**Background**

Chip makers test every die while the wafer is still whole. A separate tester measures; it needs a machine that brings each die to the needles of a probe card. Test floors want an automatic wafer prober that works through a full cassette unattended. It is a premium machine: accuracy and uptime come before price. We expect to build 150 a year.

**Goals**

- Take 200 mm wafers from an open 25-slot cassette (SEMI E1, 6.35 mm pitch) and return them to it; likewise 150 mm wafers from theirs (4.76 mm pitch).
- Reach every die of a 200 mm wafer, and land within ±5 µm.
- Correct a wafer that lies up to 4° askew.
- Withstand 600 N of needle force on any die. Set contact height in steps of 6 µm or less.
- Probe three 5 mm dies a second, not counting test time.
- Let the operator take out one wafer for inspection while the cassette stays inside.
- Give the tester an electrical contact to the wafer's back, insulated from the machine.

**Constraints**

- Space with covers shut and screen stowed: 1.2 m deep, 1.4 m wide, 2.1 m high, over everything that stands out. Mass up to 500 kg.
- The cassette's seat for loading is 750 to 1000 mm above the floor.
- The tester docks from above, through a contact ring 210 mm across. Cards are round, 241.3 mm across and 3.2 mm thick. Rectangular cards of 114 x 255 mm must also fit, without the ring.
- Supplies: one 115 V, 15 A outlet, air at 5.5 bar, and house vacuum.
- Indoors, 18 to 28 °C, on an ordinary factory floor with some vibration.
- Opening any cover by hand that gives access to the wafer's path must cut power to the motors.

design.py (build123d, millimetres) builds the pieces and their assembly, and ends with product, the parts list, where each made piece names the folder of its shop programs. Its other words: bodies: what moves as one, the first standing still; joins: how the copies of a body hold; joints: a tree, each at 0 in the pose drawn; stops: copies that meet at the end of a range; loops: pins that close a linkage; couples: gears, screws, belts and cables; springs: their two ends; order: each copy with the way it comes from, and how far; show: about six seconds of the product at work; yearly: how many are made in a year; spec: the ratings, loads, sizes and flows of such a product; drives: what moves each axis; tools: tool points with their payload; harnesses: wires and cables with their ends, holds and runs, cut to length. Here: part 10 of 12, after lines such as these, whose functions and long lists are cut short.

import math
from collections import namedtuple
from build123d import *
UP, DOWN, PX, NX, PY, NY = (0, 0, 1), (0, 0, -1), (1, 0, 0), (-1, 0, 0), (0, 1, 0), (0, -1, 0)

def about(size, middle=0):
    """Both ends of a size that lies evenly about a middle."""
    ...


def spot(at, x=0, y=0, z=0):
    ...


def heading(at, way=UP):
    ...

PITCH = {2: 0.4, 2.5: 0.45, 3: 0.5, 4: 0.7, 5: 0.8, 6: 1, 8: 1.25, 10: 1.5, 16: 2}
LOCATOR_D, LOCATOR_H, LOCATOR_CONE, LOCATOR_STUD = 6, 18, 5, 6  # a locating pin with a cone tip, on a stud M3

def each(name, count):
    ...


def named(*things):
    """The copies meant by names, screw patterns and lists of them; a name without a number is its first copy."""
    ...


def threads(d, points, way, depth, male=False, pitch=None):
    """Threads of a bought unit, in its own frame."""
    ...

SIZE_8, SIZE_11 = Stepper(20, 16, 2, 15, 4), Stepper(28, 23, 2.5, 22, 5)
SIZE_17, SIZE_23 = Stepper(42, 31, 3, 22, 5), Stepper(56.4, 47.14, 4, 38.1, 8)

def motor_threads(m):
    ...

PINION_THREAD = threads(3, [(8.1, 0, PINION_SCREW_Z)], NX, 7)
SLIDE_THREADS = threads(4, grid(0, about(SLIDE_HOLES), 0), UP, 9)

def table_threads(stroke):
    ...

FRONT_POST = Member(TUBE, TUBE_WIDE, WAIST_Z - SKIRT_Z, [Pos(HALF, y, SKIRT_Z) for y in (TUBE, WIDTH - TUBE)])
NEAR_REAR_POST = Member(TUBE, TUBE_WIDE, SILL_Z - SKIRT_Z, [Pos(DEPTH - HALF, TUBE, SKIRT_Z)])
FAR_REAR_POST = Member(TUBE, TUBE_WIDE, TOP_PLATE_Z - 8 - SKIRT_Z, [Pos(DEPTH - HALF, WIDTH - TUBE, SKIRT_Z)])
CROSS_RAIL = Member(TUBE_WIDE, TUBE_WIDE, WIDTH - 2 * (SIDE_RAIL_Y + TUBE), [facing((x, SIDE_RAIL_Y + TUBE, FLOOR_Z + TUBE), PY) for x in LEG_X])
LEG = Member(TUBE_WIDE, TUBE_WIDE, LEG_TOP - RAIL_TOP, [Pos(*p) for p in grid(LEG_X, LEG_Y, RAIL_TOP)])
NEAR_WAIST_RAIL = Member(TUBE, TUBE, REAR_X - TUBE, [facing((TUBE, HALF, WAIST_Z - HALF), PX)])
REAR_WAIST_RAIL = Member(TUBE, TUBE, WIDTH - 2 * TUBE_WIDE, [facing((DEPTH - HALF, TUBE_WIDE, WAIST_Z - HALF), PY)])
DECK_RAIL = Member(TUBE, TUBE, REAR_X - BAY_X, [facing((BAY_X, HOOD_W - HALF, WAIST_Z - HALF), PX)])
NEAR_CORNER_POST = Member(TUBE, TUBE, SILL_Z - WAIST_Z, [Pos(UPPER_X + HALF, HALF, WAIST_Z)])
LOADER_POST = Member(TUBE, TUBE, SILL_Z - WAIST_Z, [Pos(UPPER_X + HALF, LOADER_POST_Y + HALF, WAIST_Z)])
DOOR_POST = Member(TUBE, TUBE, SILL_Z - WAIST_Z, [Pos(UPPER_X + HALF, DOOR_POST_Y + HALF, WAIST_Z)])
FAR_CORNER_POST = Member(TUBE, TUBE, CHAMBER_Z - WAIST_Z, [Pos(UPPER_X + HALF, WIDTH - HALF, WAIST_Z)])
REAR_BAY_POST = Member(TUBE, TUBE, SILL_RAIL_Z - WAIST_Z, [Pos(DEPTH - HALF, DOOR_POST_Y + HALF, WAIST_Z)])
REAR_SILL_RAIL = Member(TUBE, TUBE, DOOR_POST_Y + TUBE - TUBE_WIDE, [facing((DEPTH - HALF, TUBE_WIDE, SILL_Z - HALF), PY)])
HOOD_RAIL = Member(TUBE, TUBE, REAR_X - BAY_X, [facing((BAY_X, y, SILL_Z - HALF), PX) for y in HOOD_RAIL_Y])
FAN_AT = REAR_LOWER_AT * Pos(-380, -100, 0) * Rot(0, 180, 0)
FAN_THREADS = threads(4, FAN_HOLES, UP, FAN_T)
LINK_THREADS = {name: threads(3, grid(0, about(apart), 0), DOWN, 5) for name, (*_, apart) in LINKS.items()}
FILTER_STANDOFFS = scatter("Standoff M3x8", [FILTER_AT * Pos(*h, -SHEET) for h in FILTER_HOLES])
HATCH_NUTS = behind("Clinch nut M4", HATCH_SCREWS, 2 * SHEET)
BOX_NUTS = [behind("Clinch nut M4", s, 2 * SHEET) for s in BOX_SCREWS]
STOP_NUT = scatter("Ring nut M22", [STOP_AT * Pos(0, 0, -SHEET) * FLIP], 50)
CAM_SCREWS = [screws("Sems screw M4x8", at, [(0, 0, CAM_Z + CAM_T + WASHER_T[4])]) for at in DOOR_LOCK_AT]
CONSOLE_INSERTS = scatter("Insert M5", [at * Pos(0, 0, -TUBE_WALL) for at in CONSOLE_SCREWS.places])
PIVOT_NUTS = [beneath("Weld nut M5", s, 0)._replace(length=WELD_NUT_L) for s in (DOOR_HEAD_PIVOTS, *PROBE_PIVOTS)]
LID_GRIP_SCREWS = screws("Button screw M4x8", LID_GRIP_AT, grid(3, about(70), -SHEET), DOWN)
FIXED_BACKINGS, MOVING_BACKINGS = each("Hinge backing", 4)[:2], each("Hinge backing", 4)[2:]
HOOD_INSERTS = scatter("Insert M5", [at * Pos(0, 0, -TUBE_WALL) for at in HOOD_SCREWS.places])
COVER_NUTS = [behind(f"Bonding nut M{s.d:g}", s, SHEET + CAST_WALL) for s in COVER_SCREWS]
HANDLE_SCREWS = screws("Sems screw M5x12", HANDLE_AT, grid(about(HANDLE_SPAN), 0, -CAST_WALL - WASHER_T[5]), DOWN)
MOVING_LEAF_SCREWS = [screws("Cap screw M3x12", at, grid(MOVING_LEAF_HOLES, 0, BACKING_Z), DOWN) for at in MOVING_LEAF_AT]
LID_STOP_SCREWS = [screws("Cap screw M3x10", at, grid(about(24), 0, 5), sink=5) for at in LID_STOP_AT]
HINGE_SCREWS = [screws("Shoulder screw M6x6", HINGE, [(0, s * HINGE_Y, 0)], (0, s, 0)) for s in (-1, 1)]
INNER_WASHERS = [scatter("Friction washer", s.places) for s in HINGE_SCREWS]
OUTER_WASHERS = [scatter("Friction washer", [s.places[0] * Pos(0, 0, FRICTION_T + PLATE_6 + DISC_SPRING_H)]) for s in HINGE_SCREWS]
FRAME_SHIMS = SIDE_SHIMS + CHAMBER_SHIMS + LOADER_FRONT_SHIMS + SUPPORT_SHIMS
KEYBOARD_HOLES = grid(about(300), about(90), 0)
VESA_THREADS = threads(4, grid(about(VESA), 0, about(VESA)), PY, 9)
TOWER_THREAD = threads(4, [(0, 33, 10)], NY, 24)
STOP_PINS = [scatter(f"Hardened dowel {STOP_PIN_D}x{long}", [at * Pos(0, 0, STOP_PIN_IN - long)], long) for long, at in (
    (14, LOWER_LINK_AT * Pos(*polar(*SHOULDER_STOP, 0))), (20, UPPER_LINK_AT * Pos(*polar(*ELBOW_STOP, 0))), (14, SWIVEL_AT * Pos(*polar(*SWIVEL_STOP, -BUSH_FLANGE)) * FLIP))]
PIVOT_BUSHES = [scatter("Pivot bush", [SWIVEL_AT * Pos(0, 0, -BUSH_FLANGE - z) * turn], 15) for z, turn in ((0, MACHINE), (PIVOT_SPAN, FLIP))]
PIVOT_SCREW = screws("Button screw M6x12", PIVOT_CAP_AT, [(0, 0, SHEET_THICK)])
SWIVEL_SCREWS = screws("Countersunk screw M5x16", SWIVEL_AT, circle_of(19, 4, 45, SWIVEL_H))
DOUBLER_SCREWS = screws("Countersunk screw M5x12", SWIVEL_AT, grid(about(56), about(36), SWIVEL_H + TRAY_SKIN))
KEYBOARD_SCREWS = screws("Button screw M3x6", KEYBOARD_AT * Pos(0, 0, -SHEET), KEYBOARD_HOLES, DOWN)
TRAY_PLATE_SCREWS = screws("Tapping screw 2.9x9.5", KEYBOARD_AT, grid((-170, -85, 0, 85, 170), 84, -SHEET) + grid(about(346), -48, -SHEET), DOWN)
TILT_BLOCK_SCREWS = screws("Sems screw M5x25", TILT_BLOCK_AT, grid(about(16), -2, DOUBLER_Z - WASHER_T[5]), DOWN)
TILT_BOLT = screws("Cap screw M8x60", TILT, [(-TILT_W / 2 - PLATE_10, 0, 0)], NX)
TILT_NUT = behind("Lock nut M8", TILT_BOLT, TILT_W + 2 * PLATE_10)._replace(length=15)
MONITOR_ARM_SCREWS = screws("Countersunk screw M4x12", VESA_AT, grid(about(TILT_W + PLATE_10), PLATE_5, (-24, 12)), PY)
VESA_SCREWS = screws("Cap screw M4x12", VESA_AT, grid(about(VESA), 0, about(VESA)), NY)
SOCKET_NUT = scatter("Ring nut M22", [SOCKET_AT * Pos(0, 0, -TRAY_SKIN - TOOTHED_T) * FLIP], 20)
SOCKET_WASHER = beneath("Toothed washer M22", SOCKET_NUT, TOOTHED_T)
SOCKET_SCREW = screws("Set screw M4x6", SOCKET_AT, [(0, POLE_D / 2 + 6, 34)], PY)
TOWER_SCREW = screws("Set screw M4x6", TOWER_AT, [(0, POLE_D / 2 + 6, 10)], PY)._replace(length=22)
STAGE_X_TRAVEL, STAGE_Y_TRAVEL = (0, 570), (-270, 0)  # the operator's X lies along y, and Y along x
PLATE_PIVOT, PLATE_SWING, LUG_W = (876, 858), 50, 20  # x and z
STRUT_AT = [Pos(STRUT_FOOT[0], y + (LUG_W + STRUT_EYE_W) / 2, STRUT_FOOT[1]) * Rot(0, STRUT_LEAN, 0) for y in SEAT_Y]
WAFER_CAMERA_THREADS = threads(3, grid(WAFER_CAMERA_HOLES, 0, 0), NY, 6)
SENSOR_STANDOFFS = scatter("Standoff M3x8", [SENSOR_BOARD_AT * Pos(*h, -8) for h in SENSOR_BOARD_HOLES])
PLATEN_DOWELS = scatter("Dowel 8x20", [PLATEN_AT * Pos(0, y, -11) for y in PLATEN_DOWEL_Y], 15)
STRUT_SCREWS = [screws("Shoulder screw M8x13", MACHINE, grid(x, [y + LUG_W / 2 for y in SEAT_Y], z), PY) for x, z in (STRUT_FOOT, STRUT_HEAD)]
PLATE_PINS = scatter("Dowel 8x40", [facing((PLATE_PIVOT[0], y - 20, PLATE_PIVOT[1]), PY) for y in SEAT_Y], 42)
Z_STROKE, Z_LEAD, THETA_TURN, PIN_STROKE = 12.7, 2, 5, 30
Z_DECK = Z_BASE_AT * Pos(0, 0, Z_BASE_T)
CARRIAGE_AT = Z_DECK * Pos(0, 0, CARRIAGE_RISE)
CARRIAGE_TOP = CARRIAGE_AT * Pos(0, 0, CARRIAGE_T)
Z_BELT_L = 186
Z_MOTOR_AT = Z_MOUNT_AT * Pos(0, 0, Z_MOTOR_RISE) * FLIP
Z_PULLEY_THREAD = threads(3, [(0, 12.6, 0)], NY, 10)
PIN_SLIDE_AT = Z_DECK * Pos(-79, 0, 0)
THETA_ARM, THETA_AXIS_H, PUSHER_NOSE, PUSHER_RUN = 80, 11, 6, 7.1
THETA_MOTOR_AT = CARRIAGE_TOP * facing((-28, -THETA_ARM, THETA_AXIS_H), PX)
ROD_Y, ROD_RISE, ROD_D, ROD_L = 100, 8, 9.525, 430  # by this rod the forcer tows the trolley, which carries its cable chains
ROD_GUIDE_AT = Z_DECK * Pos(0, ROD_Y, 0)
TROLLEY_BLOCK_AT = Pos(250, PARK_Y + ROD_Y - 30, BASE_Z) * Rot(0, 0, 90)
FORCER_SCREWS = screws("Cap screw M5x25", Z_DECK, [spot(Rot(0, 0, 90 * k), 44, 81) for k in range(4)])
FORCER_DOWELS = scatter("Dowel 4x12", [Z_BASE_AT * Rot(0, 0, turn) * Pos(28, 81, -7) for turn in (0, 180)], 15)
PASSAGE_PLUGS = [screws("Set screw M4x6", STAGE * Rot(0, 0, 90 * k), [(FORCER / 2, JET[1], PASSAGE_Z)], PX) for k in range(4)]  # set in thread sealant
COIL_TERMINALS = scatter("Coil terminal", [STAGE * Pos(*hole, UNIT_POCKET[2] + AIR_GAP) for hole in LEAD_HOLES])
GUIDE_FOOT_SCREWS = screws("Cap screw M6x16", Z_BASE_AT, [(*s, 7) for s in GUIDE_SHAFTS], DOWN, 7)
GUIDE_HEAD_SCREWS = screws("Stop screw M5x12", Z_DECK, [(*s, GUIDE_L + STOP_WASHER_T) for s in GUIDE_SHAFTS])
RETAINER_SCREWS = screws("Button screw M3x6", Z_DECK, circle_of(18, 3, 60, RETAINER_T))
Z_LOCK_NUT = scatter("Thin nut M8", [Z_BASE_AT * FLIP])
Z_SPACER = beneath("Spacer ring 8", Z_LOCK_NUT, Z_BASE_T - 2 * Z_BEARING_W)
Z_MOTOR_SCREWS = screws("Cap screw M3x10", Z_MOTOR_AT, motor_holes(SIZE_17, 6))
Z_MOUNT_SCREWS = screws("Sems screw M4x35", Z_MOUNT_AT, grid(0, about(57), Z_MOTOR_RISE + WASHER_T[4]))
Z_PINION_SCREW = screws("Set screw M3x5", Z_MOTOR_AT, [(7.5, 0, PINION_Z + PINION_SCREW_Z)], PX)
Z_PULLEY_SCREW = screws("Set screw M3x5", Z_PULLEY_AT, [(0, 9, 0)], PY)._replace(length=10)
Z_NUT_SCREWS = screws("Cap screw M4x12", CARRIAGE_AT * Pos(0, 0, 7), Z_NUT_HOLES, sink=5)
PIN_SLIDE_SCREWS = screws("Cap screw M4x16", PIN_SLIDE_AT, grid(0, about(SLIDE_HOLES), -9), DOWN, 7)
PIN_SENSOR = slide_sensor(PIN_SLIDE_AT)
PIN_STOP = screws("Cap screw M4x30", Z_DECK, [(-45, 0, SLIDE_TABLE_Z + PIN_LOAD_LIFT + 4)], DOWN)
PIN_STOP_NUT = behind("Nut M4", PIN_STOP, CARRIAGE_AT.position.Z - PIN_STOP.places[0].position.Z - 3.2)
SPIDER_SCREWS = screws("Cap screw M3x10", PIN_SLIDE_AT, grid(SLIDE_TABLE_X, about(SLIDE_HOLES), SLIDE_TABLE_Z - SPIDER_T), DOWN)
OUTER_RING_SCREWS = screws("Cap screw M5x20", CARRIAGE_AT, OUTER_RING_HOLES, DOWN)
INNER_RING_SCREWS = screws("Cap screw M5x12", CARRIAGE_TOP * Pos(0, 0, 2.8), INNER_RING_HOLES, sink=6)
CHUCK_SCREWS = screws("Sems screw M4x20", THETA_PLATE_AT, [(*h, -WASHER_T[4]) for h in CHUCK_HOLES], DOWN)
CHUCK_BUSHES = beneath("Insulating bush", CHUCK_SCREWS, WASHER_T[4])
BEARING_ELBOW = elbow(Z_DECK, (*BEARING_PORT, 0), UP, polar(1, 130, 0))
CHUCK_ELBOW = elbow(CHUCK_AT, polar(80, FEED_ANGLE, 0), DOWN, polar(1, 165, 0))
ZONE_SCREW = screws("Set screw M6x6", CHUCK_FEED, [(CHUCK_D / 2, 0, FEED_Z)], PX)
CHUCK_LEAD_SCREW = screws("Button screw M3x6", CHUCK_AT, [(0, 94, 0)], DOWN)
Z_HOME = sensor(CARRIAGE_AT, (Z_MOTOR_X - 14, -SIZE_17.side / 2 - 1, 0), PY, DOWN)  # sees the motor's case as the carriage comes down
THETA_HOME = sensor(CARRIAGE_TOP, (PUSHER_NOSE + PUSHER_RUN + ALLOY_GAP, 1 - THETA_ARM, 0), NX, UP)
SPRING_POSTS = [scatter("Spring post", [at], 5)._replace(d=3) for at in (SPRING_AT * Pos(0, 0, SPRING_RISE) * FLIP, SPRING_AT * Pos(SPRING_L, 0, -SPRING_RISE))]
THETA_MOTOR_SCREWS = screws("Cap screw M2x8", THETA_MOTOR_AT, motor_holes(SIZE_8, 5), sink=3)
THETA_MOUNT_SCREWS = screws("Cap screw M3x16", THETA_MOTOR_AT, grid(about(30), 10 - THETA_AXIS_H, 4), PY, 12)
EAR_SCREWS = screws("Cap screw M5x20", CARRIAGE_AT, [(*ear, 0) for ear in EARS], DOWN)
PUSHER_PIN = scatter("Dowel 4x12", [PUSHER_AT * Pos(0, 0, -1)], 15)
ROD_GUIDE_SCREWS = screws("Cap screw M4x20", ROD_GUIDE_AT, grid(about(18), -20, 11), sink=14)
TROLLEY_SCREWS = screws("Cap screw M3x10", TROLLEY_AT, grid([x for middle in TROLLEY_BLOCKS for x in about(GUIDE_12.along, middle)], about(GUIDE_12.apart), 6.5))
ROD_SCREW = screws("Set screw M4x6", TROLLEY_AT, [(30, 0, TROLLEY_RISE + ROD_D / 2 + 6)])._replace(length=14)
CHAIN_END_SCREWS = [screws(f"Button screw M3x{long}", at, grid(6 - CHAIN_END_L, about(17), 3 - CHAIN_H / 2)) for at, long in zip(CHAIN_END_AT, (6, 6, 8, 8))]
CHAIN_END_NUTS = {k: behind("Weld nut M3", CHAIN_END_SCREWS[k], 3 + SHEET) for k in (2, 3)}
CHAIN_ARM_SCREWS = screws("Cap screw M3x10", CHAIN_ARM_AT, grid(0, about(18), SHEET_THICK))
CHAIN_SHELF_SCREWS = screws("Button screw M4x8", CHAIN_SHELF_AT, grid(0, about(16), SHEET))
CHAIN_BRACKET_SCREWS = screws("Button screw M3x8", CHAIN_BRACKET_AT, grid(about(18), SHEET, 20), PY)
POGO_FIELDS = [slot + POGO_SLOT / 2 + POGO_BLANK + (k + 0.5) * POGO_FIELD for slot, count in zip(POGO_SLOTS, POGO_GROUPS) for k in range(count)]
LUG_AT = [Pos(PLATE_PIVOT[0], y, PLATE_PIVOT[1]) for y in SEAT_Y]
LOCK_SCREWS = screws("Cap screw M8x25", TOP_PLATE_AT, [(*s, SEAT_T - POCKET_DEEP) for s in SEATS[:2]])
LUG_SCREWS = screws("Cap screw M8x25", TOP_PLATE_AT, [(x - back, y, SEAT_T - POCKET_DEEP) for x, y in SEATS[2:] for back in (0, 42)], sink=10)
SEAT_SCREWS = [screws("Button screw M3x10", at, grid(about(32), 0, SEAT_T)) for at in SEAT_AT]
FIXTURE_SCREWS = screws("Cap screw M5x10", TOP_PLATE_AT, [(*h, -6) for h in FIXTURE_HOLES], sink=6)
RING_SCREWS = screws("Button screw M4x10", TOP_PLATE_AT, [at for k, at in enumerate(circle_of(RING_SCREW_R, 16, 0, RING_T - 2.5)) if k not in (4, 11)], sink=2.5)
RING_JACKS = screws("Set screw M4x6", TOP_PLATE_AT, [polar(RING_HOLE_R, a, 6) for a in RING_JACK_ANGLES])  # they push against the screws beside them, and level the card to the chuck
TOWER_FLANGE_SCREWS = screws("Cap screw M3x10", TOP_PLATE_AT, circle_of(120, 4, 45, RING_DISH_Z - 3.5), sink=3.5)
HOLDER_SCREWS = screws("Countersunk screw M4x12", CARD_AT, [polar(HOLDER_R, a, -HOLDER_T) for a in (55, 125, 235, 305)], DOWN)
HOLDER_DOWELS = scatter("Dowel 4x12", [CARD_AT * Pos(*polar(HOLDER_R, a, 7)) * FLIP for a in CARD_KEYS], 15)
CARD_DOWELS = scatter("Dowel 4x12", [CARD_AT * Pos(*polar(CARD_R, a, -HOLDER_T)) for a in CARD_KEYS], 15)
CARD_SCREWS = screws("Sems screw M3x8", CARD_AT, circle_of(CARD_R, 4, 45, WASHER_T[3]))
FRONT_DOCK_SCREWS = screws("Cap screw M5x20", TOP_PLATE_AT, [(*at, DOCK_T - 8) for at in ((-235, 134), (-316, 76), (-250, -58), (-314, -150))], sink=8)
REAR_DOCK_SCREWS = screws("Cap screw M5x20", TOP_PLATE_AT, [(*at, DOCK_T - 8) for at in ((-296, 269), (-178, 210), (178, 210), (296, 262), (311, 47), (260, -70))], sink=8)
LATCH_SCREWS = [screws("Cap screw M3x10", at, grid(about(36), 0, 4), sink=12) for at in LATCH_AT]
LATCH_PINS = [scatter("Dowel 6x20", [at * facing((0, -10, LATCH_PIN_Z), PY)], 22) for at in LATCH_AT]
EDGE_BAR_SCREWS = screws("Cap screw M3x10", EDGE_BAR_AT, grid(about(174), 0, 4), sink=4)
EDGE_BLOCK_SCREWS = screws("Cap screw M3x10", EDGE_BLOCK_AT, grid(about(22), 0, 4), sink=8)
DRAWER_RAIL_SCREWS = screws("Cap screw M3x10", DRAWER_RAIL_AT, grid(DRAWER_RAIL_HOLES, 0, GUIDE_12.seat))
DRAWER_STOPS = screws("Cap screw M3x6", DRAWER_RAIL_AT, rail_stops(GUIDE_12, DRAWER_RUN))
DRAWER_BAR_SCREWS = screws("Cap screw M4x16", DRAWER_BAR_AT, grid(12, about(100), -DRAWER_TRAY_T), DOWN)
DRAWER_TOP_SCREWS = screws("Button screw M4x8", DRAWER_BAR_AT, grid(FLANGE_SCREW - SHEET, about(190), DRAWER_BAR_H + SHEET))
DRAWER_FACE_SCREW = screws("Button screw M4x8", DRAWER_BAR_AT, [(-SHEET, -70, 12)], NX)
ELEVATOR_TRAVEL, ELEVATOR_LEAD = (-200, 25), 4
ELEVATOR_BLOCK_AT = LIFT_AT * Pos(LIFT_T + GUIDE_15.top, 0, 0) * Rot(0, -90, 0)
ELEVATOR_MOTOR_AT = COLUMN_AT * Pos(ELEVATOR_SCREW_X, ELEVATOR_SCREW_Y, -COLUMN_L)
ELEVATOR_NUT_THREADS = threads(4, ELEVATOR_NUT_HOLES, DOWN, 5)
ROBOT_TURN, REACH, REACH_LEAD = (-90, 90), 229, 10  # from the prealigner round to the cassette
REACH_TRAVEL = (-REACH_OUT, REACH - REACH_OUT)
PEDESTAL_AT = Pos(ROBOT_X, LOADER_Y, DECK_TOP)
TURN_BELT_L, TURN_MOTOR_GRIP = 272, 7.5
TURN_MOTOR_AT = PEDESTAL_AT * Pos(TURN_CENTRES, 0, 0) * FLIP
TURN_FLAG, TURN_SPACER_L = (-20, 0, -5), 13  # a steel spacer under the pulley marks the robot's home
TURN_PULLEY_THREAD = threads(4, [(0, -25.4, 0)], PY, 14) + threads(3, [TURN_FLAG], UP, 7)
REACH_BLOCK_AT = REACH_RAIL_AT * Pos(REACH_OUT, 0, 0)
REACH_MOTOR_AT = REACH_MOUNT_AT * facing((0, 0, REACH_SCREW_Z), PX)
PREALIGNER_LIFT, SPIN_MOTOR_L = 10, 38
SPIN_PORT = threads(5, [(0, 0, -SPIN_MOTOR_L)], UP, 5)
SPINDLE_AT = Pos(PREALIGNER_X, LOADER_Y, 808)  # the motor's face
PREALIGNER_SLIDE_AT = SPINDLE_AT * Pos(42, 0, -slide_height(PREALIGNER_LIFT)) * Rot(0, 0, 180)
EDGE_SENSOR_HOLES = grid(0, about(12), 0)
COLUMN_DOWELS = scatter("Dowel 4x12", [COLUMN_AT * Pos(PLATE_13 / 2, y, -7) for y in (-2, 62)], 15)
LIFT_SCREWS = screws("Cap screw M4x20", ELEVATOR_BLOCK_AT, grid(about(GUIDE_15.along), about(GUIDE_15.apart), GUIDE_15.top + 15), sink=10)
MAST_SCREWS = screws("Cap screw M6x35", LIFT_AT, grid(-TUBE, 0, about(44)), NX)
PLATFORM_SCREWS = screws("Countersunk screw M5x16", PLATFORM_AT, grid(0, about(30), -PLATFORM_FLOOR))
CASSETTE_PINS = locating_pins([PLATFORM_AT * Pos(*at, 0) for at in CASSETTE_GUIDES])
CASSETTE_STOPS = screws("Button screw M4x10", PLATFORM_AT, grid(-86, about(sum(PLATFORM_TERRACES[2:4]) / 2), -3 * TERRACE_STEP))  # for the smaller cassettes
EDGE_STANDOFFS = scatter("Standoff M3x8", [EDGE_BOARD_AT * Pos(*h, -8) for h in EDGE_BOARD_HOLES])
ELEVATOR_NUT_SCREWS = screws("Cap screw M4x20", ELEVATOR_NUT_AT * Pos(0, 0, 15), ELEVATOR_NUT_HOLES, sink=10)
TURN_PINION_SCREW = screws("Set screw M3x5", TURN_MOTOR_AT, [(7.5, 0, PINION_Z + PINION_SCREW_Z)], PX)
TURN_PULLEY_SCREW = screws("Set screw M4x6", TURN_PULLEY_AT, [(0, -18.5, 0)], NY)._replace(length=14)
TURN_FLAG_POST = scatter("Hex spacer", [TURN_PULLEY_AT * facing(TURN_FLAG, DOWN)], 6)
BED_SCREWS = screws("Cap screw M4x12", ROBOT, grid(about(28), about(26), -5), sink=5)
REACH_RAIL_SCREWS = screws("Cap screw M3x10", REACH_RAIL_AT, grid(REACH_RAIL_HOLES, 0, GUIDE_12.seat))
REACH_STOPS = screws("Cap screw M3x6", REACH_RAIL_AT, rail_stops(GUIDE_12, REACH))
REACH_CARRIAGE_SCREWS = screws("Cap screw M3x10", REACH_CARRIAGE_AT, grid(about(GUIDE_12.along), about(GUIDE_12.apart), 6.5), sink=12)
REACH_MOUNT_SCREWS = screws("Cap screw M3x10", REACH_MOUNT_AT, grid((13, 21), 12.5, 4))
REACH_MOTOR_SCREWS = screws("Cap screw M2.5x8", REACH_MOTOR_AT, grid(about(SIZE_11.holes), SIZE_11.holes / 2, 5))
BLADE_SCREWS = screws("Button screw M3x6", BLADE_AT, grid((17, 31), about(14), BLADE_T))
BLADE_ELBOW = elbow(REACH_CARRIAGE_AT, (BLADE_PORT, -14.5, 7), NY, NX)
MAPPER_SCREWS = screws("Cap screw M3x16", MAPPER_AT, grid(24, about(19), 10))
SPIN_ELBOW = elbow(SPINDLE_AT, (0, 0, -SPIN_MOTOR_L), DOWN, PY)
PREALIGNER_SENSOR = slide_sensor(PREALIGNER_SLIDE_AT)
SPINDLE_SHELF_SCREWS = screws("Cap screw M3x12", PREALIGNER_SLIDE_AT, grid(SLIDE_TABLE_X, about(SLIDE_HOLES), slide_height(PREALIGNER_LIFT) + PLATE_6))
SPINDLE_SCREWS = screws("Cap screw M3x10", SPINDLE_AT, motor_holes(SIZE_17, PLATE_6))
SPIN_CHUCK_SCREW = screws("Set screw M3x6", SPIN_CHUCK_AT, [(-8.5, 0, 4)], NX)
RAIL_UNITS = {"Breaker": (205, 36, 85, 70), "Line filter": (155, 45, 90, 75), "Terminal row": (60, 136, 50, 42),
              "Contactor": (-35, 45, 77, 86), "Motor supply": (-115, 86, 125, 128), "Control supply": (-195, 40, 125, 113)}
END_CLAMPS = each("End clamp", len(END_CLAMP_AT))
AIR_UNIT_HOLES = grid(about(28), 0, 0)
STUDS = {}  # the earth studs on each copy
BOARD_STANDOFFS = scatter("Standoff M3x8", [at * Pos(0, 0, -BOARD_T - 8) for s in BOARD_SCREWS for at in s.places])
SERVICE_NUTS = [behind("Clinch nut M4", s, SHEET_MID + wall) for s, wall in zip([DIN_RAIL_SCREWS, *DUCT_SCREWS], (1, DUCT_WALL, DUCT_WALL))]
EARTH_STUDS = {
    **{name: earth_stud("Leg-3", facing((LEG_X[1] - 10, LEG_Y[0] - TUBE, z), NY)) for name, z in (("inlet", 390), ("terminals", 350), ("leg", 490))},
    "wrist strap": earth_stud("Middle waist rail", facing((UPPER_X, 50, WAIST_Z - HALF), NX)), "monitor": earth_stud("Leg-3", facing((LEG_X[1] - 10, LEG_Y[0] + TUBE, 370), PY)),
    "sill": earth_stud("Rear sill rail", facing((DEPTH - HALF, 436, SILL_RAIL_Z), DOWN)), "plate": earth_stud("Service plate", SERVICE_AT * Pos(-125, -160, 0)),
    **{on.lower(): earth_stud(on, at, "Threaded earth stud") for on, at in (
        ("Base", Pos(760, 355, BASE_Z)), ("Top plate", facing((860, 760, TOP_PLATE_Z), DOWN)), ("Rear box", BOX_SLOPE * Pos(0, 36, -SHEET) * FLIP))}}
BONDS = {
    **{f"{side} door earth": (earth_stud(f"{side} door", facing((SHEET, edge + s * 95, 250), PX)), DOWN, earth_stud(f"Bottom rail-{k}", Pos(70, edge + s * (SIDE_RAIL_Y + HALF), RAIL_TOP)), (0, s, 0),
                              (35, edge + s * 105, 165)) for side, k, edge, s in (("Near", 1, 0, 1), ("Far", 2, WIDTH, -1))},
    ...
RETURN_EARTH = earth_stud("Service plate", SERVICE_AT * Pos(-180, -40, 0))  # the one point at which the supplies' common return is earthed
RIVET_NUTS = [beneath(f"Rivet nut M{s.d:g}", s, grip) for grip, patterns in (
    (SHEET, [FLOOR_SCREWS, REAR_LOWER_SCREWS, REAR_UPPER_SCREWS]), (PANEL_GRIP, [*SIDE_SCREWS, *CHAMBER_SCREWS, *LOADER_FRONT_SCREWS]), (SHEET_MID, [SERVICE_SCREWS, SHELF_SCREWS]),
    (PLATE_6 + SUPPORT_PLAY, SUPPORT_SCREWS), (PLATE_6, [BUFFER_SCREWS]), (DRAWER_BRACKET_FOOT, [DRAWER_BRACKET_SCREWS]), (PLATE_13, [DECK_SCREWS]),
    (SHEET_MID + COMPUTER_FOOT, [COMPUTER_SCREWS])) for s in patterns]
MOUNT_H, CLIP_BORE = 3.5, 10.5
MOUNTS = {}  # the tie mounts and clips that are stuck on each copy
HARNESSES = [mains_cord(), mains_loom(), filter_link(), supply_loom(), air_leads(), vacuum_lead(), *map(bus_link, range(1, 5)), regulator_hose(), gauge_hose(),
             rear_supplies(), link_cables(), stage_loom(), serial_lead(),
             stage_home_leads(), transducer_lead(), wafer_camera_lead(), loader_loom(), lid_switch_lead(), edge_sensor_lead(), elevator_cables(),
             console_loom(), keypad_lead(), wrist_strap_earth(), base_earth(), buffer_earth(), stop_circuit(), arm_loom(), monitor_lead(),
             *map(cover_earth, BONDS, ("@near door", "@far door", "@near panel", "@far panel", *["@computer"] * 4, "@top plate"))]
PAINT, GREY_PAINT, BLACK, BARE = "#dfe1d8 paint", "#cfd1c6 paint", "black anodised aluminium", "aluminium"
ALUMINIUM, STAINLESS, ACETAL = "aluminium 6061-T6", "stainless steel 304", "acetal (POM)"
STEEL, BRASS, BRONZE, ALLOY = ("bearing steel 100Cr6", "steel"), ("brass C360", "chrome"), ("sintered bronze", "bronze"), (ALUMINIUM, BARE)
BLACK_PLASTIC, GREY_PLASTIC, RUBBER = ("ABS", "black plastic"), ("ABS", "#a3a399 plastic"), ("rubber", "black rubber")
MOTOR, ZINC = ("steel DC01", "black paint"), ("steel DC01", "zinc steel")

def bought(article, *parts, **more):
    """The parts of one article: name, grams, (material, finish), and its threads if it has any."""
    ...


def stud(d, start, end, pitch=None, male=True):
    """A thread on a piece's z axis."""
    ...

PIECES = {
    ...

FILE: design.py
    **bought("GT2 pulley, 20 teeth, bore 5", ("Pinion", 6, ALLOY, PINION_THREAD)),
    **bought("GT2 pulley, 40 teeth, bore 8", ("Z pulley", 13, ALLOY, Z_PULLEY_THREAD)),
    **bought("GT2 pulley, 80 teeth, bore 25", ("Turn pulley", 47, ALLOY, TURN_PULLEY_THREAD)),
    **bought(f"GT2 belt 6 x {Z_BELT_L}", ("Z belt", 2, RUBBER)),
    **bought(f"GT2 belt 6 x {TURN_BELT_L}", ("Turn belt", 3, RUBBER)),
    **bought("stepper motor size 17, 0.32 N m, 1.5 A", ("Z motor case", 240, MOTOR, motor_threads(SIZE_17)), ("Z motor shaft", 7, STEEL)),
    **bought("stepper motor size 17, 0.45 N m, 1.5 A, with encoder", ("Turn motor case", 360, MOTOR, motor_threads(SIZE_17)), ("Turn motor shaft", 7, STEEL)),
    **bought("stepper motor size 17, 0.3 N m, 1.2 A, hollow shaft with vacuum union", ("Spin motor case", 275, MOTOR, motor_threads(SIZE_17) + SPIN_PORT),
             ("Spin motor shaft", 7, STEEL)),
    **bought("captive linear stepper actuator size 8, 45 N, 0.5 A", ("Theta motor case", 50, MOTOR, motor_threads(SIZE_8)), ("Theta motor rod", 4, STEEL, stud(3, 18, 25))),
    **bought("stepper motor size 11, 0.07 N m, 1 A, with encoder and lead screw 6 x 10", ("Reach motor case", 125, MOTOR, motor_threads(SIZE_11)),
             ("Reach screw", 55, STEEL), ("Reach nut", 2, (ACETAL, "black plastic"), stud(10, 0, 8, 1))),
    **bought("stepper motor size 23, 1 N m, 2.8 A, with brake 24 V, encoder and ball screw 12 x 4", ("Elevator motor case", 1100, MOTOR, motor_threads(SIZE_23)),
             ("Elevator screw", 300, STEEL), ("Elevator nut", 90, STEEL, ELEVATOR_NUT_THREADS)),
    **bought("guided air cylinder with return spring and throttle, bore 10, stroke 30", ("Pin cylinder", 70, ALLOY, SLIDE_THREADS), ("Pin cylinder table", 25, ALLOY, table_threads(PIN_STROKE))),
    **bought("guided air cylinder with return spring and throttle, bore 10, stroke 10", ("Prealigner cylinder", 50, ALLOY, SLIDE_THREADS), ("Prealigner cylinder table", 15, ALLOY, table_threads(PREALIGNER_LIFT))),
    **bought("emergency stop switch 22, 2 NC, 24 V 6 A", ("Stop switch", 45, ("ABS", "#e8c410 plastic"), stud(22, 0, -14, 1)), ("Stop button", 12, ("ABS", "#c0281e plastic"))),
    **bought("joystick, two axes, 5 V", ("Joystick base", 35, BLACK_PLASTIC, stud(22, 0, -16, 1)), ("Joystick", 18, ("ABS", "#3c3e3e plastic"))),
    **bought("potentiometer 10 k with knob", ("Lamp control", 8, BRASS, stud(10, 0, -12, 0.75)), ("Lamp knob", 4, BLACK_PLASTIC)),
    **bought("membrane keypad, 11 keys", ("Keypad", 50, ("PET", "#dcded4 plastic")), ("Key", 1, ("PET", "#8fa39b plastic"))),
    **bought("earth jack 4 mm", ("Earth jack", 15, BRASS, stud(10, 0, -16, 0.75))),
    **bought("insulated BNC panel jack", ("Chuck jack", 8, ("PA6", "black plastic"), stud(10, 0, -16, 0.75))),
    **bought("compact keyboard with pointer, 5 V", ("Keyboard", 450, ("ABS", "#d9d9cf plastic"), threads(3, KEYBOARD_HOLES, UP, 6))),
    **bought("15 inch touch monitor, 12 V 30 W", ("Monitor", 2900, GREY_PLASTIC, VESA_THREADS), ("Screen", 340, ("soda-lime glass", "#2b2e34 plastic"))),
    **bought("signal tower 70, three lamps, 24 V 6 W", ("Tower base", 130, BLACK_PLASTIC, TOWER_THREAD), ("Tower ring", 35, BLACK_PLASTIC),
             ("Green lens", 28, ("PC", "#0b5a3c plastic")), ("Amber lens", 28, ("PC", "#d9730d plastic")), ("Blue lens", 28, ("PC", "#123c9c plastic"))),
    **bought("camera with lens, mirror and lamp, USB 5 V 4 W", ("Wafer camera", 70, (ALUMINIUM, BLACK), WAFER_CAMERA_THREADS)),
    **bought("upward camera with lens, USB 5 V 2 W", ("Needle camera", 30, (ALUMINIUM, BLACK), stud(5, 0, 10, male=False))),
    **bought("fork line sensor, line 38 long, 24 V 2 W", ("Edge sensor", 60, BLACK_PLASTIC, threads(4, EDGE_SENSOR_HOLES, UP, 9))),
    **bought("pogo tower 210", ("Pogo flange", 360, ALLOY), ("Pogo tower", 1900, ("PBT-GF30", "black plastic")), ("Pogo block", 15, ("brass C360", "gold"))),
    **bought("wrapped bronze bush 12 x 14 x 5", ("Guide bush", 1.8, BRONZE)),
    **bought("locating pin 6 x 18 with cone tip and stud M3", ("Locating pin", 3.5, (STAINLESS, "stainless steel"), stud(3, 0, -LOCATOR_STUD))),
    **bought("bulkhead union M16 x 1, Rc 1/8, with check valve", ("Port", 72, BRASS, stud(16, 0, -22, 1))),
    **bought("snap-in mains inlet C20 with a two-pole main switch, 250 V 16 A", ("Mains inlet", 38, BLACK_PLASTIC)),
    **bought("moulded mains plug NEMA 5-15, 125 V 15 A", ("Mains plug", 25, BLACK_PLASTIC)),
    **bought("in-line circular coupling, 4 poles, 12 V 5 A", ("Monitor coupling", 40, BRASS)),
    **{name: bought(article, (name, grams, ZINC, LINK_THREADS[name]))[name] for name, article, grams in (
        ("IEEE 488 socket", "panel coupler IEEE 488, 24 contacts", 45), ("Serial socket", "panel coupler D-sub 9", 15), ("Network socket", "panel coupler RJ45", 18))},
    **bought("flat inductive proximity sensor, 24 V 0.2 W", ("Proximity sensor", 4, BLACK_PLASTIC)),
    **bought("coded magnetic safety switch, two contacts, 24 V 0.5 A", ("Lid switch", 4, BLACK_PLASTIC)),
    **bought("coded magnet 12 x 12 x 5 for a safety switch", ("Lid magnet", 5, ("magnet NdFeB", "chrome"))),
    **bought("reflective wafer mapping sensor, 24 V 1 W", ("Mapping sensor", 16, BLACK_PLASTIC)),
    **bought("laser distance sensor with switching output, 24 V 0.7 W", ("Beam sensor", 12, BLACK_PLASTIC)),
    **bought("clamp-in magnetic cylinder sensor for a 4 mm slot, two switching points, 24 V 0.3 W", ("Cylinder sensor", 1, BLACK_PLASTIC)),
    **bought("push-in elbow M5, hose 4", ("Hose elbow", 4, BRASS, stud(5, 0, -4))),
    **bought("ORING 6x1.5", ("Feed O-ring", 0.05, ("rubber NBR", "black rubber"))),
    **bought("jewel orifice 0.2 in a brass sleeve 4 x 3", ("Air jet", 0.3, BRASS)),
    **bought("jewel orifice 0.8 in a brass sleeve 4 x 3", ("Gauge jet", 0.3, BRASS)),
    **bought("insulating shoulder bush M4 of PEEK, flange 10", ("Insulating bush", 0.16, ("PEEK", "#b9a88c plastic"))),
    **bought("spring anchor post M3 x 10", ("Spring post", 1.4, STEEL, stud(3, 0, -5))),
    **bought("extension spring 0.8 x 7, free length 46", ("Theta spring", 2.5, ("spring steel", "steel"))),
    **bought("polyimide tape 25 x 128, pierced", ("Blade tape", 0.45, ("PET", "#c8861e plastic"))),
    **bought("polyimide tape 8 x 157", ("Buffer tape", 0.18, ("PET", "#c8861e plastic"))),
    **bought("fan 120 with brushless motor, 24 V 4 W", ("Fan", 135, BLACK_PLASTIC, FAN_THREADS), ("Fan rotor", 25, BLACK_PLASTIC)),
    **bought("wire finger guard for a fan 120", ("Fan guard", 32, ("steel DC01", "chrome"))),
    **bought("top hat rail 35 x 7.5, 500 long", ("DIN rail", 170, ZINC)),
    **bought("slotted wiring duct 40 x 60, 840 long", ("Lower duct", 150, GREY_PLASTIC)),
    **bought("slotted wiring duct 40 x 60, 840 long, with three windows", ("Upper duct", 145, GREY_PLASTIC)),
    **bought("cover for a wiring duct 40, 840 long", ("Duct cover", 90, GREY_PLASTIC)),
    **bought("retaining washer DIN 6799 for a groove of 6", ("Retaining clip", 0.3, ("spring steel", "blackened steel")), flexible=True),
    **bought("self-adhesive edge trim, channel for 4 mm, 1265 long", ("Edge trim", 32, ("PVC", "#dcd9c8 plastic")), flexible=True),
    **bought("oval grommet 70 x 30", ("Mains grommet", 4, RUBBER)),
    **bought("round grommet 16 for a hole of 20", ("Post grommet", 2, RUBBER)),
    **bought("slit rubber cable bush 18 x 9 x 10", ("Shaft bush", 2.3, RUBBER)),
    **bought("snap-in cable bush 44 x 14", ("Cable bush", 4, ("PA6", "black plastic"))),
    **bought("steel hexagon spacer M3 x 13, male and female", ("Hex spacer", 3, ZINC, stud(3, 0, -6) + stud(3, TURN_SPACER_L, TURN_SPACER_L - 7, male=False))),
    **bought("self-adhesive contact strip, 36 long", ("Earth spring", 5.5, ("beryllium copper", "copper")), flexible=True),
    **bought("self-adhesive cable tie mount 12.5", ("Tie mount", 0.4, ("PA6", "white plastic"))),
    **bought(f"self-adhesive latching cable clip {CLIP_BORE}", ("Cable clip", 0.9, ("PA6", "white plastic"))),
    **bought("energy chain 18 x 18, radius 38, 21 links", ("X energy chain", 75, ("PA6", "black plastic"))),
    **bought("energy chain 18 x 18, radius 38, 14 links", ("Y energy chain", 50, ("PA6", "black plastic"))),
    **bought("end bracket of an energy chain 18 x 18, radius 38", ("Chain end", 4, ("PA6", "black plastic"))),
    **bought("press-in feedthrough 6 x 24 with a collar and four solder cups, 3 A", ("Coil terminal", 1.6, ("PTFE", "white plastic"))),
    **bought("weld-on earth stud M5 with its nut", ("Earth stud", 6, ("mild steel S235", "steel"))),
    **bought("screw-in earth stud M5 with its nut", ("Threaded earth stud", 7, BRASS, stud(5, 0, -6))),
    **bought("pressure transducer M5, 1 bar, bridge 5 V", ("Pressure transducer", 11, STEEL, stud(5, 0, -5))),
    **bought("circuit breaker and isolator, 2 poles, 10 A", ("Breaker", 240, GREY_PLASTIC)),
    **bought("line filter 250 V 16 A", ("Line filter", 400, ZINC)),
    **bought("safety contactor 16 A, coil 24 V", ("Contactor", 480, GREY_PLASTIC)),
    **bought("power supply 42 V 480 W", ("Motor supply", 1500, ALLOY)),
    **bought("power supply 24 V 120 W", ("Control supply", 600, ALLOY)),
    **bought("row of 22 terminals 2.5 mm2 with bridges and end stops", ("Terminal row", 220, GREY_PLASTIC)),
    **bought("four through terminals 1.5 mm2 with spring clamps, on a self-adhesive carrier", ("Hood terminals", 16, ("PA6", "#2f6fc4 plastic"))),
    **bought("end clamp for a 35 mm rail, 8 wide", ("End clamp", 14, GREY_PLASTIC)),
    **bought("filter regulator 1/8 with gauge and pressure switch", ("Filter regulator", 300, ALLOY, threads(4, AIR_UNIT_HOLES, UP, 8))),
    **bought("relieving precision regulator, 0.05 to 1 bar, set to 0.7", ("Gauge regulator", 140, ALLOY, threads(4, AIR_UNIT_HOLES, UP, 8))),
    **bought("manifold of four air valves, 24 V 1 W each", ("Air valves", 480, ALLOY, threads(4, AIR_UNIT_HOLES, UP, 8))),
    **bought("manifold of four vacuum valves with switches, 24 V 1 W each", ("Vacuum valves", 480, ALLOY, threads(4, AIR_UNIT_HOLES, UP, 8))),
    **bought("industrial computer with vision and IEEE 488 cards, 115 V 250 W", ("Computer", 12000, ("steel DC01", "dark grey paint"))),
    **bought("silicon wafer 200", ("Wafer", 53, ("crystal silicon", "#6a6f80 paint")), prop=True),
    **bought("open cassette for 25 wafers of 200", ("Cassette", 650, ("PP", "#30343c plastic")), prop=True),
    **bought("round probe card 241.3", ("Probe card", 280, ("FR4", "green plastic")), prop=True),
}

# ---------------------------------------------------------------- what moves as one, and what joins it


def join(how, first, *others):
    return [[*named(first), other, how] for other in named(*others)]


def pairs(how, firsts, seconds):
    return [[a, b, how] for a, b in zip(named(firsts), named(seconds), strict=True)]


def tube_at(place):
    """The tube of the frame in whose wall a place lies."""
    for name, member in RIVETED.items():
        for k, at in enumerate(member.places):
            x, y, z = spot(at.inverse() * place, z=-1)
            if abs(x) < member.w / 2 and abs(y) < member.h / 2 and 0 < z < member.length:
                return f"{name}-{k + 1}"


def twice(names):
    return [name for name in names for _ in range(2)]


SIDES, GAS_SPRINGS = ("near", "far"), ("Locking gas spring", "Gas spring")
RIVETED = {"Front post": FRONT_POST, "Near rear post": NEAR_REAR_POST, "Far rear post": FAR_REAR_POST, "Cross rail": CROSS_RAIL, "Leg": LEG, "Near waist rail": NEAR_WAIST_RAIL,
           "Rear waist rail": REAR_WAIST_RAIL, "Deck rail": DECK_RAIL, "Near corner post": NEAR_CORNER_POST, "Loader post": LOADER_POST, "Door post": DOOR_POST,
           "Far corner post": FAR_CORNER_POST, "Rear bay post": REAR_BAY_POST, "Rear sill rail": REAR_SILL_RAIL, "Hood rail": HOOD_RAIL}
BODIES = {
    "frame": ["Base"],
    "cable trolley": [each("Trolley block", 2), "Trolley lubricator", "Cable trolley", "Cable rod", TROLLEY_SCREWS, ROD_SCREW, "Chain arm", CHAIN_ARM_SCREWS, "Chain shelf", CHAIN_SHELF_SCREWS,
                      "Chain end-2", "Chain end-3", "Y energy chain", CHAIN_END_SCREWS[1:3], CHAIN_END_NUTS[2]],
    "forcer": ["Forcer housing", each("Motor core", 8), each("Motor coil", 8), each("Motor magnet", 4), each("Motor potting", 4), "Z base", FORCER_SCREWS,
               each("Guide shaft", 4), GUIDE_FOOT_SCREWS, GUIDE_HEAD_SCREWS, each("Outer ring 708", 2), "Z motor mount", "Z motor case",
               Z_MOTOR_SCREWS, Z_MOUNT_SCREWS, "Z belt", "Pin cylinder", PIN_SENSOR, PIN_SLIDE_SCREWS, "Rod guide", ROD_GUIDE_SCREWS, each("Air jet", 4), BEARING_ELBOW,
               FORCER_DOWELS, COIL_TERMINALS, PASSAGE_PLUGS, "Feed O-ring", "Chain bracket", CHAIN_BRACKET_SCREWS, "Chain end-4", CHAIN_END_SCREWS[3], CHAIN_END_NUTS[3],
               "Bearing retainer", RETAINER_SCREWS],
    "Z rotor": ["Z motor shaft", "Pinion-1", Z_PINION_SCREW],
    "Z screw": ["Z screw", each("Inner ring 708", 2), "Z pulley", Z_PULLEY_SCREW, Z_SPACER, Z_LOCK_NUT],
    "Z carriage": ["Z carriage", each("Ball bushing", 4), "Z nut", Z_NUT_SCREWS, Z_HOME, "Theta outer ring", OUTER_RING_SCREWS, "Theta mount", THETA_MOUNT_SCREWS,
                   "Theta motor case", THETA_MOTOR_SCREWS, "Needle camera", "Pad post", "Cleaning pad", EAR_SCREWS, THETA_HOME, SPRING_POSTS[1], "Theta spring", PIN_STOP, PIN_STOP_NUT],
    "theta pusher": ["Theta motor rod", "Theta pusher", PUSHER_PIN],
    "chuck": ["Theta inner ring", "Theta plate", INNER_RING_SCREWS, "Chuck insulator", "Chuck top", CHUCK_SCREWS, CHUCK_BUSHES, CHUCK_ELBOW, ZONE_SCREW, CHUCK_LEAD_SCREW, SPRING_POSTS[0]],
    "lift pins": ["Pin cylinder table", "Pin spider", SPIDER_SCREWS, each("Lift pin", 3)],
    "wafer": ["Wafer-1"],
    "elevator": ["Elevator block", "Elevator carriage", LIFT_SCREWS, "Elevator nut", ELEVATOR_NUT_SCREWS, "Elevator mast", MAST_SCREWS, "Cassette platform",
                 PLATFORM_SCREWS, CASSETTE_PINS, CASSETTE_STOPS, "Cassette", each("Wafer", 25)[1:]],
    "elevator screw": ["Elevator screw", "Inner ring 608", "Retaining clip"],
    "robot": ["Robot shaft", "Shaft bush", each("Inner ring 6805", 2), "Turn pulley", TURN_PULLEY_SCREW, TURN_FLAG_POST, "Robot bed", BED_SCREWS, "Reach rail", REACH_RAIL_SCREWS, REACH_STOPS,
              "Reach mount", REACH_MOUNT_SCREWS, "Reach motor case", REACH_MOTOR_SCREWS, "Mapping sensor", MAPPER_SCREWS],
    "turn rotor": ["Turn motor shaft", "Pinion-2", TURN_PINION_SCREW],
    "reach screw": ["Reach screw"],
    "blade": ["Reach block", "Reach carriage", REACH_CARRIAGE_SCREWS, "Reach nut", "Wafer blade", BLADE_SCREWS, "Blade tape", BLADE_ELBOW],
    "prealigner": ["Prealigner cylinder table", "Spindle shelf", SPINDLE_SHELF_SCREWS, "Spin motor case", SPINDLE_SCREWS, SPIN_ELBOW],
    "spin chuck": ["Spin motor shaft", "Spin chuck", SPIN_CHUCK_SCREW],
    "fan rotor": ["Fan rotor"],
    "top plate": ["Top plate", each("Seat plate", 4), SEAT_SCREWS, each("Hinge lug", 2), LUG_SCREWS, STRUT_SCREWS[1], FIXTURE_SCREWS, "Ring insert", each("Guide bush", 2), RING_JACKS, RING_SCREWS,
                  "Pogo flange", "Pogo tower", each("Pogo block", len(POGO_FIELDS)), TOWER_FLANGE_SCREWS, "Card holder", "Probe card", HOLDER_SCREWS, HOLDER_DOWELS, CARD_DOWELS, CARD_SCREWS, "Front dock cover",
                  FRONT_DOCK_SCREWS, "Rear dock cover", REAR_DOCK_SCREWS, each("Dock latch", 3), LATCH_SCREWS, LATCH_PINS,
                  "Edge bar", EDGE_BAR_SCREWS, "Edge block", EDGE_BLOCK_SCREWS],
    **{f"{side} lock screw": [LOCK_SCREWS.copies[k]] for k, side in enumerate(SIDES)},
    **{f"{side} gas spring": [name] for side, name in zip(SIDES, GAS_SPRINGS)},
    **{f"{side} spring rod": [f"{name} rod"] for side, name in zip(SIDES, GAS_SPRINGS)},
    "loader lid": ["Loader lid", "Lid handle", HANDLE_SCREWS, each("Moving leaf", 2), MOVING_LEAF_SCREWS, each("Lid stop", 2), LID_STOP_SCREWS, HINGE_SCREWS,
                   INNER_WASHERS, OUTER_WASHERS, "Lid magnet", MOVING_BACKINGS],
    "bay lid": ["Bay lid", "Lid stiffener", "Lid grip", LID_GRIP_SCREWS],
    "probe door": ["Probe door", "Flush pull-1"],
    "drawer": ["Drawer tray", "Drawer rail", DRAWER_RAIL_SCREWS, DRAWER_STOPS, "Drawer bar", DRAWER_BAR_SCREWS, "Drawer front", DRAWER_TOP_SCREWS, DRAWER_FACE_SCREW, "Flush pull-2"],
    "near door": ["Near door", "Door pull-1", "Stop switch", STOP_NUT],
    "far door": ["Far door", "Door pull-2"],
    **{f"{side} door lock": [f"Door lock-{k + 1}", f"Lock cam-{k + 1}", CAM_SCREWS[k]] for k, side in enumerate(SIDES)},
    "stop button": ["Stop button"],
    "joystick": ["Joystick"],
    **{f"{side} lamp knob": [f"Lamp knob-{k + 1}"] for k, side in enumerate(SIDES)},

    "lower link": ["Lower link", "Shoulder bush", STOP_PINS[1], "Elbow pin"],
    "upper link": ["Upper link", "Elbow bush", PIVOT_BUSHES],
    "clamp lever": ["Clamp lever"],
    "tray": ["Swivel hub", STOP_PINS[2], "Pivot cap", PIVOT_SCREW, "Tray doubler", SWIVEL_SCREWS, "Keyboard tray", DOUBLER_SCREWS, "Keyboard", "Tray plate", KEYBOARD_SCREWS, TRAY_PLATE_SCREWS,
             "Monitor coupling", "Tilt block", TILT_BLOCK_SCREWS, TILT_BOLT, TILT_NUT, "Pole socket", SOCKET_NUT, SOCKET_SCREW, "Tower pole", "Tower base", TOWER_SCREW,
             each("Tower ring", 4), "Green lens", "Amber lens", "Blue lens", SOCKET_WASHER],
    "monitor": [each("Monitor arm", 2), "Monitor plate", MONITOR_ARM_SCREWS, "Monitor", "Screen", VESA_SCREWS],
}

JOINS = [
    *join("weld", "Bottom rail-1", "Front post-1", "Near rear post", each("Cross rail", 2), "Foot plate-1", "Foot plate-3"),
    *join("weld", "Bottom rail-2", "Front post-2", "Far rear post", each("Cross rail", 2), "Foot plate-2", "Foot plate-4"),
    *pairs("weld", each("Leg", 4), twice(each("Cross rail", 2))),
    *pairs("weld", each("Leg cap", 4), each("Leg", 4)),
    *pairs("weld", each("Door lug", 2), each("Front post", 2)),
    *pairs("weld", each("Panel strip", 2), ["Near corner post", "Near rear post"]),
    *join("weld", "Near waist rail", "Front post-1", "Near rear post", "Middle waist rail", "Near corner post"),
    *join("weld", "Far waist rail", "Front post-2", "Far rear post", "Middle waist rail", "Far corner post"),
    *join("weld", "Front waist rail", each("Front post", 2)),
    *join("weld", "Rear waist rail", "Near rear post", "Far rear post", "Deck rail", "Rear bay post"),
    *join("weld", "Middle waist rail", "Deck rail", "Loader post", "Door post"),
    *join("weld", "Rear sill rail", "Near rear post", "Rear bay post", "Hood rail-2"),
    *join("weld", "Front sill rail", "Near corner post", "Loader post", "Hood rail-2"),
    *join("weld", "Hood rail-1", "Near corner post", "Near rear post"),
    *join("weld", "Desk rail", "Near corner post", "Loader post", "Door post", "Far corner post"),
    *join("weld", "Lid stiffener", "Bay lid"),
    *join("weld", "Side pod", "Chamber panel"),
    *pairs("weld", PIVOT_NUTS, ["Front waist rail", "Front waist rail", "Door post", "Far corner post"]),
    *[pair for host, studs in STUDS.items() for pair in join("weld", host, [s for s in studs if s.kind == "Earth"])],
    *pairs("stake", RIVET_NUTS, [tube_at(at) for nuts in RIVET_NUTS for at in nuts.places]),
    *pairs("glue", each("Band", 2), ["Near waist rail", "Far waist rail"]),
    # What the fitter can't hold while he closes a cover is stuck on beforehand.
    *pairs("glue", FRAME_SHIMS, [tube_at(at) for shims in FRAME_SHIMS for at in shims.places]),
    *join("glue", "Hood", COVER_NUTS, FIXED_BACKINGS),
    *join("glue", "Loader lid", MOVING_BACKINGS),
    *pairs("glue", INNER_WASHERS, each("Moving leaf", 2)),
    *pairs("weld", list(CHAIN_END_NUTS.values()), twice(["Chain shelf", "Chain bracket"])),
    *pairs("glue", ["Keypad", "Cleaning pad", "Lid switch", "Lid magnet", "Blade tape", "Buffer tape"], ["Console", "Pad post", "Hood", "Loader lid", "Wafer blade", "Buffer arm"]),
    *[pair for host, mounts in MOUNTS.items() for pair in join("glue", host, mounts)],
    *join("glue", "Platen", "Tooth sheet"),
    *join("glue", "Forcer housing", each("Motor potting", 4)),
    *pairs("glue", each("Motor core", 8), twice(each("Motor potting", 4))),
    *pairs("glue", each("Motor core", 8), twice(each("Motor magnet", 4))),
    *pairs("glue", each("Motor coil", 8), each("Motor core", 8)),
    *pairs("snap", [each("Door pull", 2), each("Flush pull", 2), "Mains inlet"], ["Near door", "Far door", "Probe door", "Drawer front", "Rear box"]),
    *pairs("snap", ["X energy chain", "Y energy chain"], ["Chain end-1", "Chain end-3"]),
    *pairs("snap", list(RAIL_UNITS), ["DIN rail"] * len(RAIL_UNITS)),
    *pairs("snap", END_CLAMPS, ["DIN rail"] * len(END_CLAMPS)),
    *join("press", "Console", CONSOLE_INSERTS),
    *join("press", "Hood", HOOD_INSERTS),
    *join("press", "Rear lower panel", BOX_NUTS[0], HATCH_NUTS),
    *join("press", "Rear upper panel", BOX_NUTS[1]),
    *join("press", "Floor pan", FILTER_STANDOFFS),
    *join("press", "Board bracket", SENSOR_STANDOFFS),
    *join("press", "Motor cover", EDGE_STANDOFFS),
    *join("press", "Service plate", BOARD_STANDOFFS, SERVICE_NUTS),
    *join("press", "Arm base", STOP_PINS[0]),
    *join("press", "Lower link", "Shoulder bush", STOP_PINS[1], "Elbow pin"),
    *join("press", "Upper link", "Elbow bush", PIVOT_BUSHES),
    *join("press", "Swivel hub", STOP_PINS[2]),
    *join("press", "Base", PLATEN_DOWELS),
    *join("press", "Forcer housing", each("Air jet", 4), FORCER_DOWELS, COIL_TERMINALS),
    *join("glue", "Profiler", "Gauge jet"),
    *join("press", "Elevator column", COLUMN_DOWELS),
    *join("press", "Ring insert", HOLDER_DOWELS, each("Guide bush", 2)),
    *join("press", "Card holder", CARD_DOWELS),
    *pairs("press", each("Dock latch", 3), LATCH_PINS),
    *join("press", "Theta plate", CHUCK_BUSHES),
    *join("press", "Z base", each("Outer ring 708", 2)),
    *join("press", "Z carriage", each("Ball bushing", 4)),
    *join("press", "Pin spider", each("Lift pin", 3)),
    *join("press", "Theta pusher", PUSHER_PIN),
    *join("press", "Loader deck", "Outer ring 608"),
    *join("press", "Elevator screw", "Inner ring 608"),
    *join("press", "Robot pedestal", each("Outer ring 6805", 2)),
    *join("press", "Robot shaft", "Inner ring 6805-2", "Shaft bush"),
    *pairs("press", PLATE_PINS, each("Hinge post", 2)),
    *pairs("snap", each("Duct cover", 2), ["Lower duct", "Upper duct"]),
    *pairs("snap", ["Mains grommet", "Post grommet", "Cable bush", "Retaining clip"], ["Service plate", "Arm support", "Base", "Elevator screw"]),
    *pairs("glue", ["Earth spring", "Edge trim", "Tray doubler"], ["Sill plate", "Hood", "Keyboard tray"]),
    *pairs("glue", ["Side lining", "Rear lining", "Hood terminals"], ["Access panel", "Rear upper panel", "Hood rail-2"]),
    *pairs("clamp", [PIN_SENSOR, PREALIGNER_SENSOR], ["Pin cylinder", "Prealigner cylinder"]),
    *join("rests", "Mains plug", "Rear box"),
    *join("rests", "Monitor coupling", "Keyboard tray"),
    *join("rests", "Cassette", "Cassette platform"),
    *pairs("rests", each("Wafer", 25)[1:], ["Cassette"] * 24),
]

# ---------------------------------------------------------------- joints and drives


def joint(name, kind, on, moves, at, way, span=None, **more):
    """A joint at a place, about or along one of the place's ways."""
    return {"name": name, "type": kind, "on": on, "moves": moves, "at": spot(at), "axis": heading(at, way), **({"range": list(span)} if span else {}), **more}


def stops(name, ends, moving, fixed):
    return [{"joint": name, "at": end, "between": [a, b]} for end, a, b in zip(ends, named(moving) * 2, named(fixed) * 2)]


def drive(name, fixed, moving, rated, peak, speed, brake=False):
    return {"joint": name, "by": named(fixed, moving), "rated": rated, "peak": peak, "speed": speed, "brake": brake}


UNLOCK, UNCLAMP, ARM_ASIDE, LID_OFF = 8 * 360, 90, -85, 150
HAND_X = 522  # between the drawer and the buffer arm, where a wafer can be taken off the chuck by hand
UNLOCKED = {f"{side} lock screw": UNLOCK for side in SIDES}
JOINTS = [
    # The forcer floats on the platen
    joint("stage X", "slide", "frame", "cable trolley", TROLLEY_BLOCK_AT, PX, STAGE_X_TRAVEL),
    joint("stage Y", "slide", "cable trolley", "forcer", ROD_GUIDE_AT * Pos(0, 0, ROD_RISE), PX, STAGE_Y_TRAVEL),
    joint("Z", "slide", "forcer", "Z carriage", CARRIAGE_AT, UP, (0, Z_STROKE)),
    joint("Z screw", "hinge", "forcer", "Z screw", Z_DECK, UP),
    joint("Z motor", "hinge", "forcer", "Z rotor", Z_MOTOR_AT, DOWN),
    joint("theta", "hinge", "Z carriage", "chuck", CARRIAGE_TOP, UP, about(2 * THETA_TURN)),
    joint("theta pusher", "slide", "Z carriage", "theta pusher", THETA_MOTOR_AT, UP, about(2 * PUSHER_RUN)),
    joint("lift pins", "slide", "forcer", "lift pins", PIN_SLIDE_AT, UP, (0, PIN_STROKE), after={"Z": Z_STROKE}),
    joint("elevator", "slide", "frame", "elevator", ELEVATOR_BLOCK_AT, PX, ELEVATOR_TRAVEL),
    joint("elevator screw", "hinge", "frame", "elevator screw", ELEVATOR_MOTOR_AT, UP),
    joint("robot turn", "hinge", "frame", "robot", PEDESTAL_AT, UP, ROBOT_TURN, after={"robot reach": REACH_TRAVEL[0]}),
    joint("turn motor", "hinge", "frame", "turn rotor", TURN_MOTOR_AT, DOWN),
    joint("robot reach", "slide", "robot", "blade", REACH_BLOCK_AT, PX, REACH_TRAVEL),
    joint("reach screw", "hinge", "robot", "reach screw", REACH_MOTOR_AT, UP),
    joint("prealigner lift", "slide", "frame", "prealigner", PREALIGNER_SLIDE_AT, UP, (0, PREALIGNER_LIFT)),
    joint("prealigner spin", "hinge", "prealigner", "spin chuck", SPINDLE_AT, UP),
    joint("fan", "hinge", "frame", "fan rotor", FAN_AT, UP),

    # Shut, the top plate's 124 N m outweigh the gas springs' 112; open, their 83 hold its 73. At their full length they are its upper stop.
    joint("top plate", "hinge", "frame", "top plate", LUG_AT[0], PY, (0, PLATE_SWING), after=UNLOCKED, holds_by=named("Locking gas spring", "Locking gas spring rod")),
    *[joint(f"{side} lock screw", "screw", "frame", f"{side} lock screw", at, UP, (0, UNLOCK), pitch=PITCH[8], comes_out=True) for side, at in zip(SIDES, LOCK_SCREWS.places)],
    *[joint(f"{side} spring rod", "hinge", "frame", f"{side} spring rod", at, PY, about(8)) for side, at in zip(SIDES, STRUT_AT)],
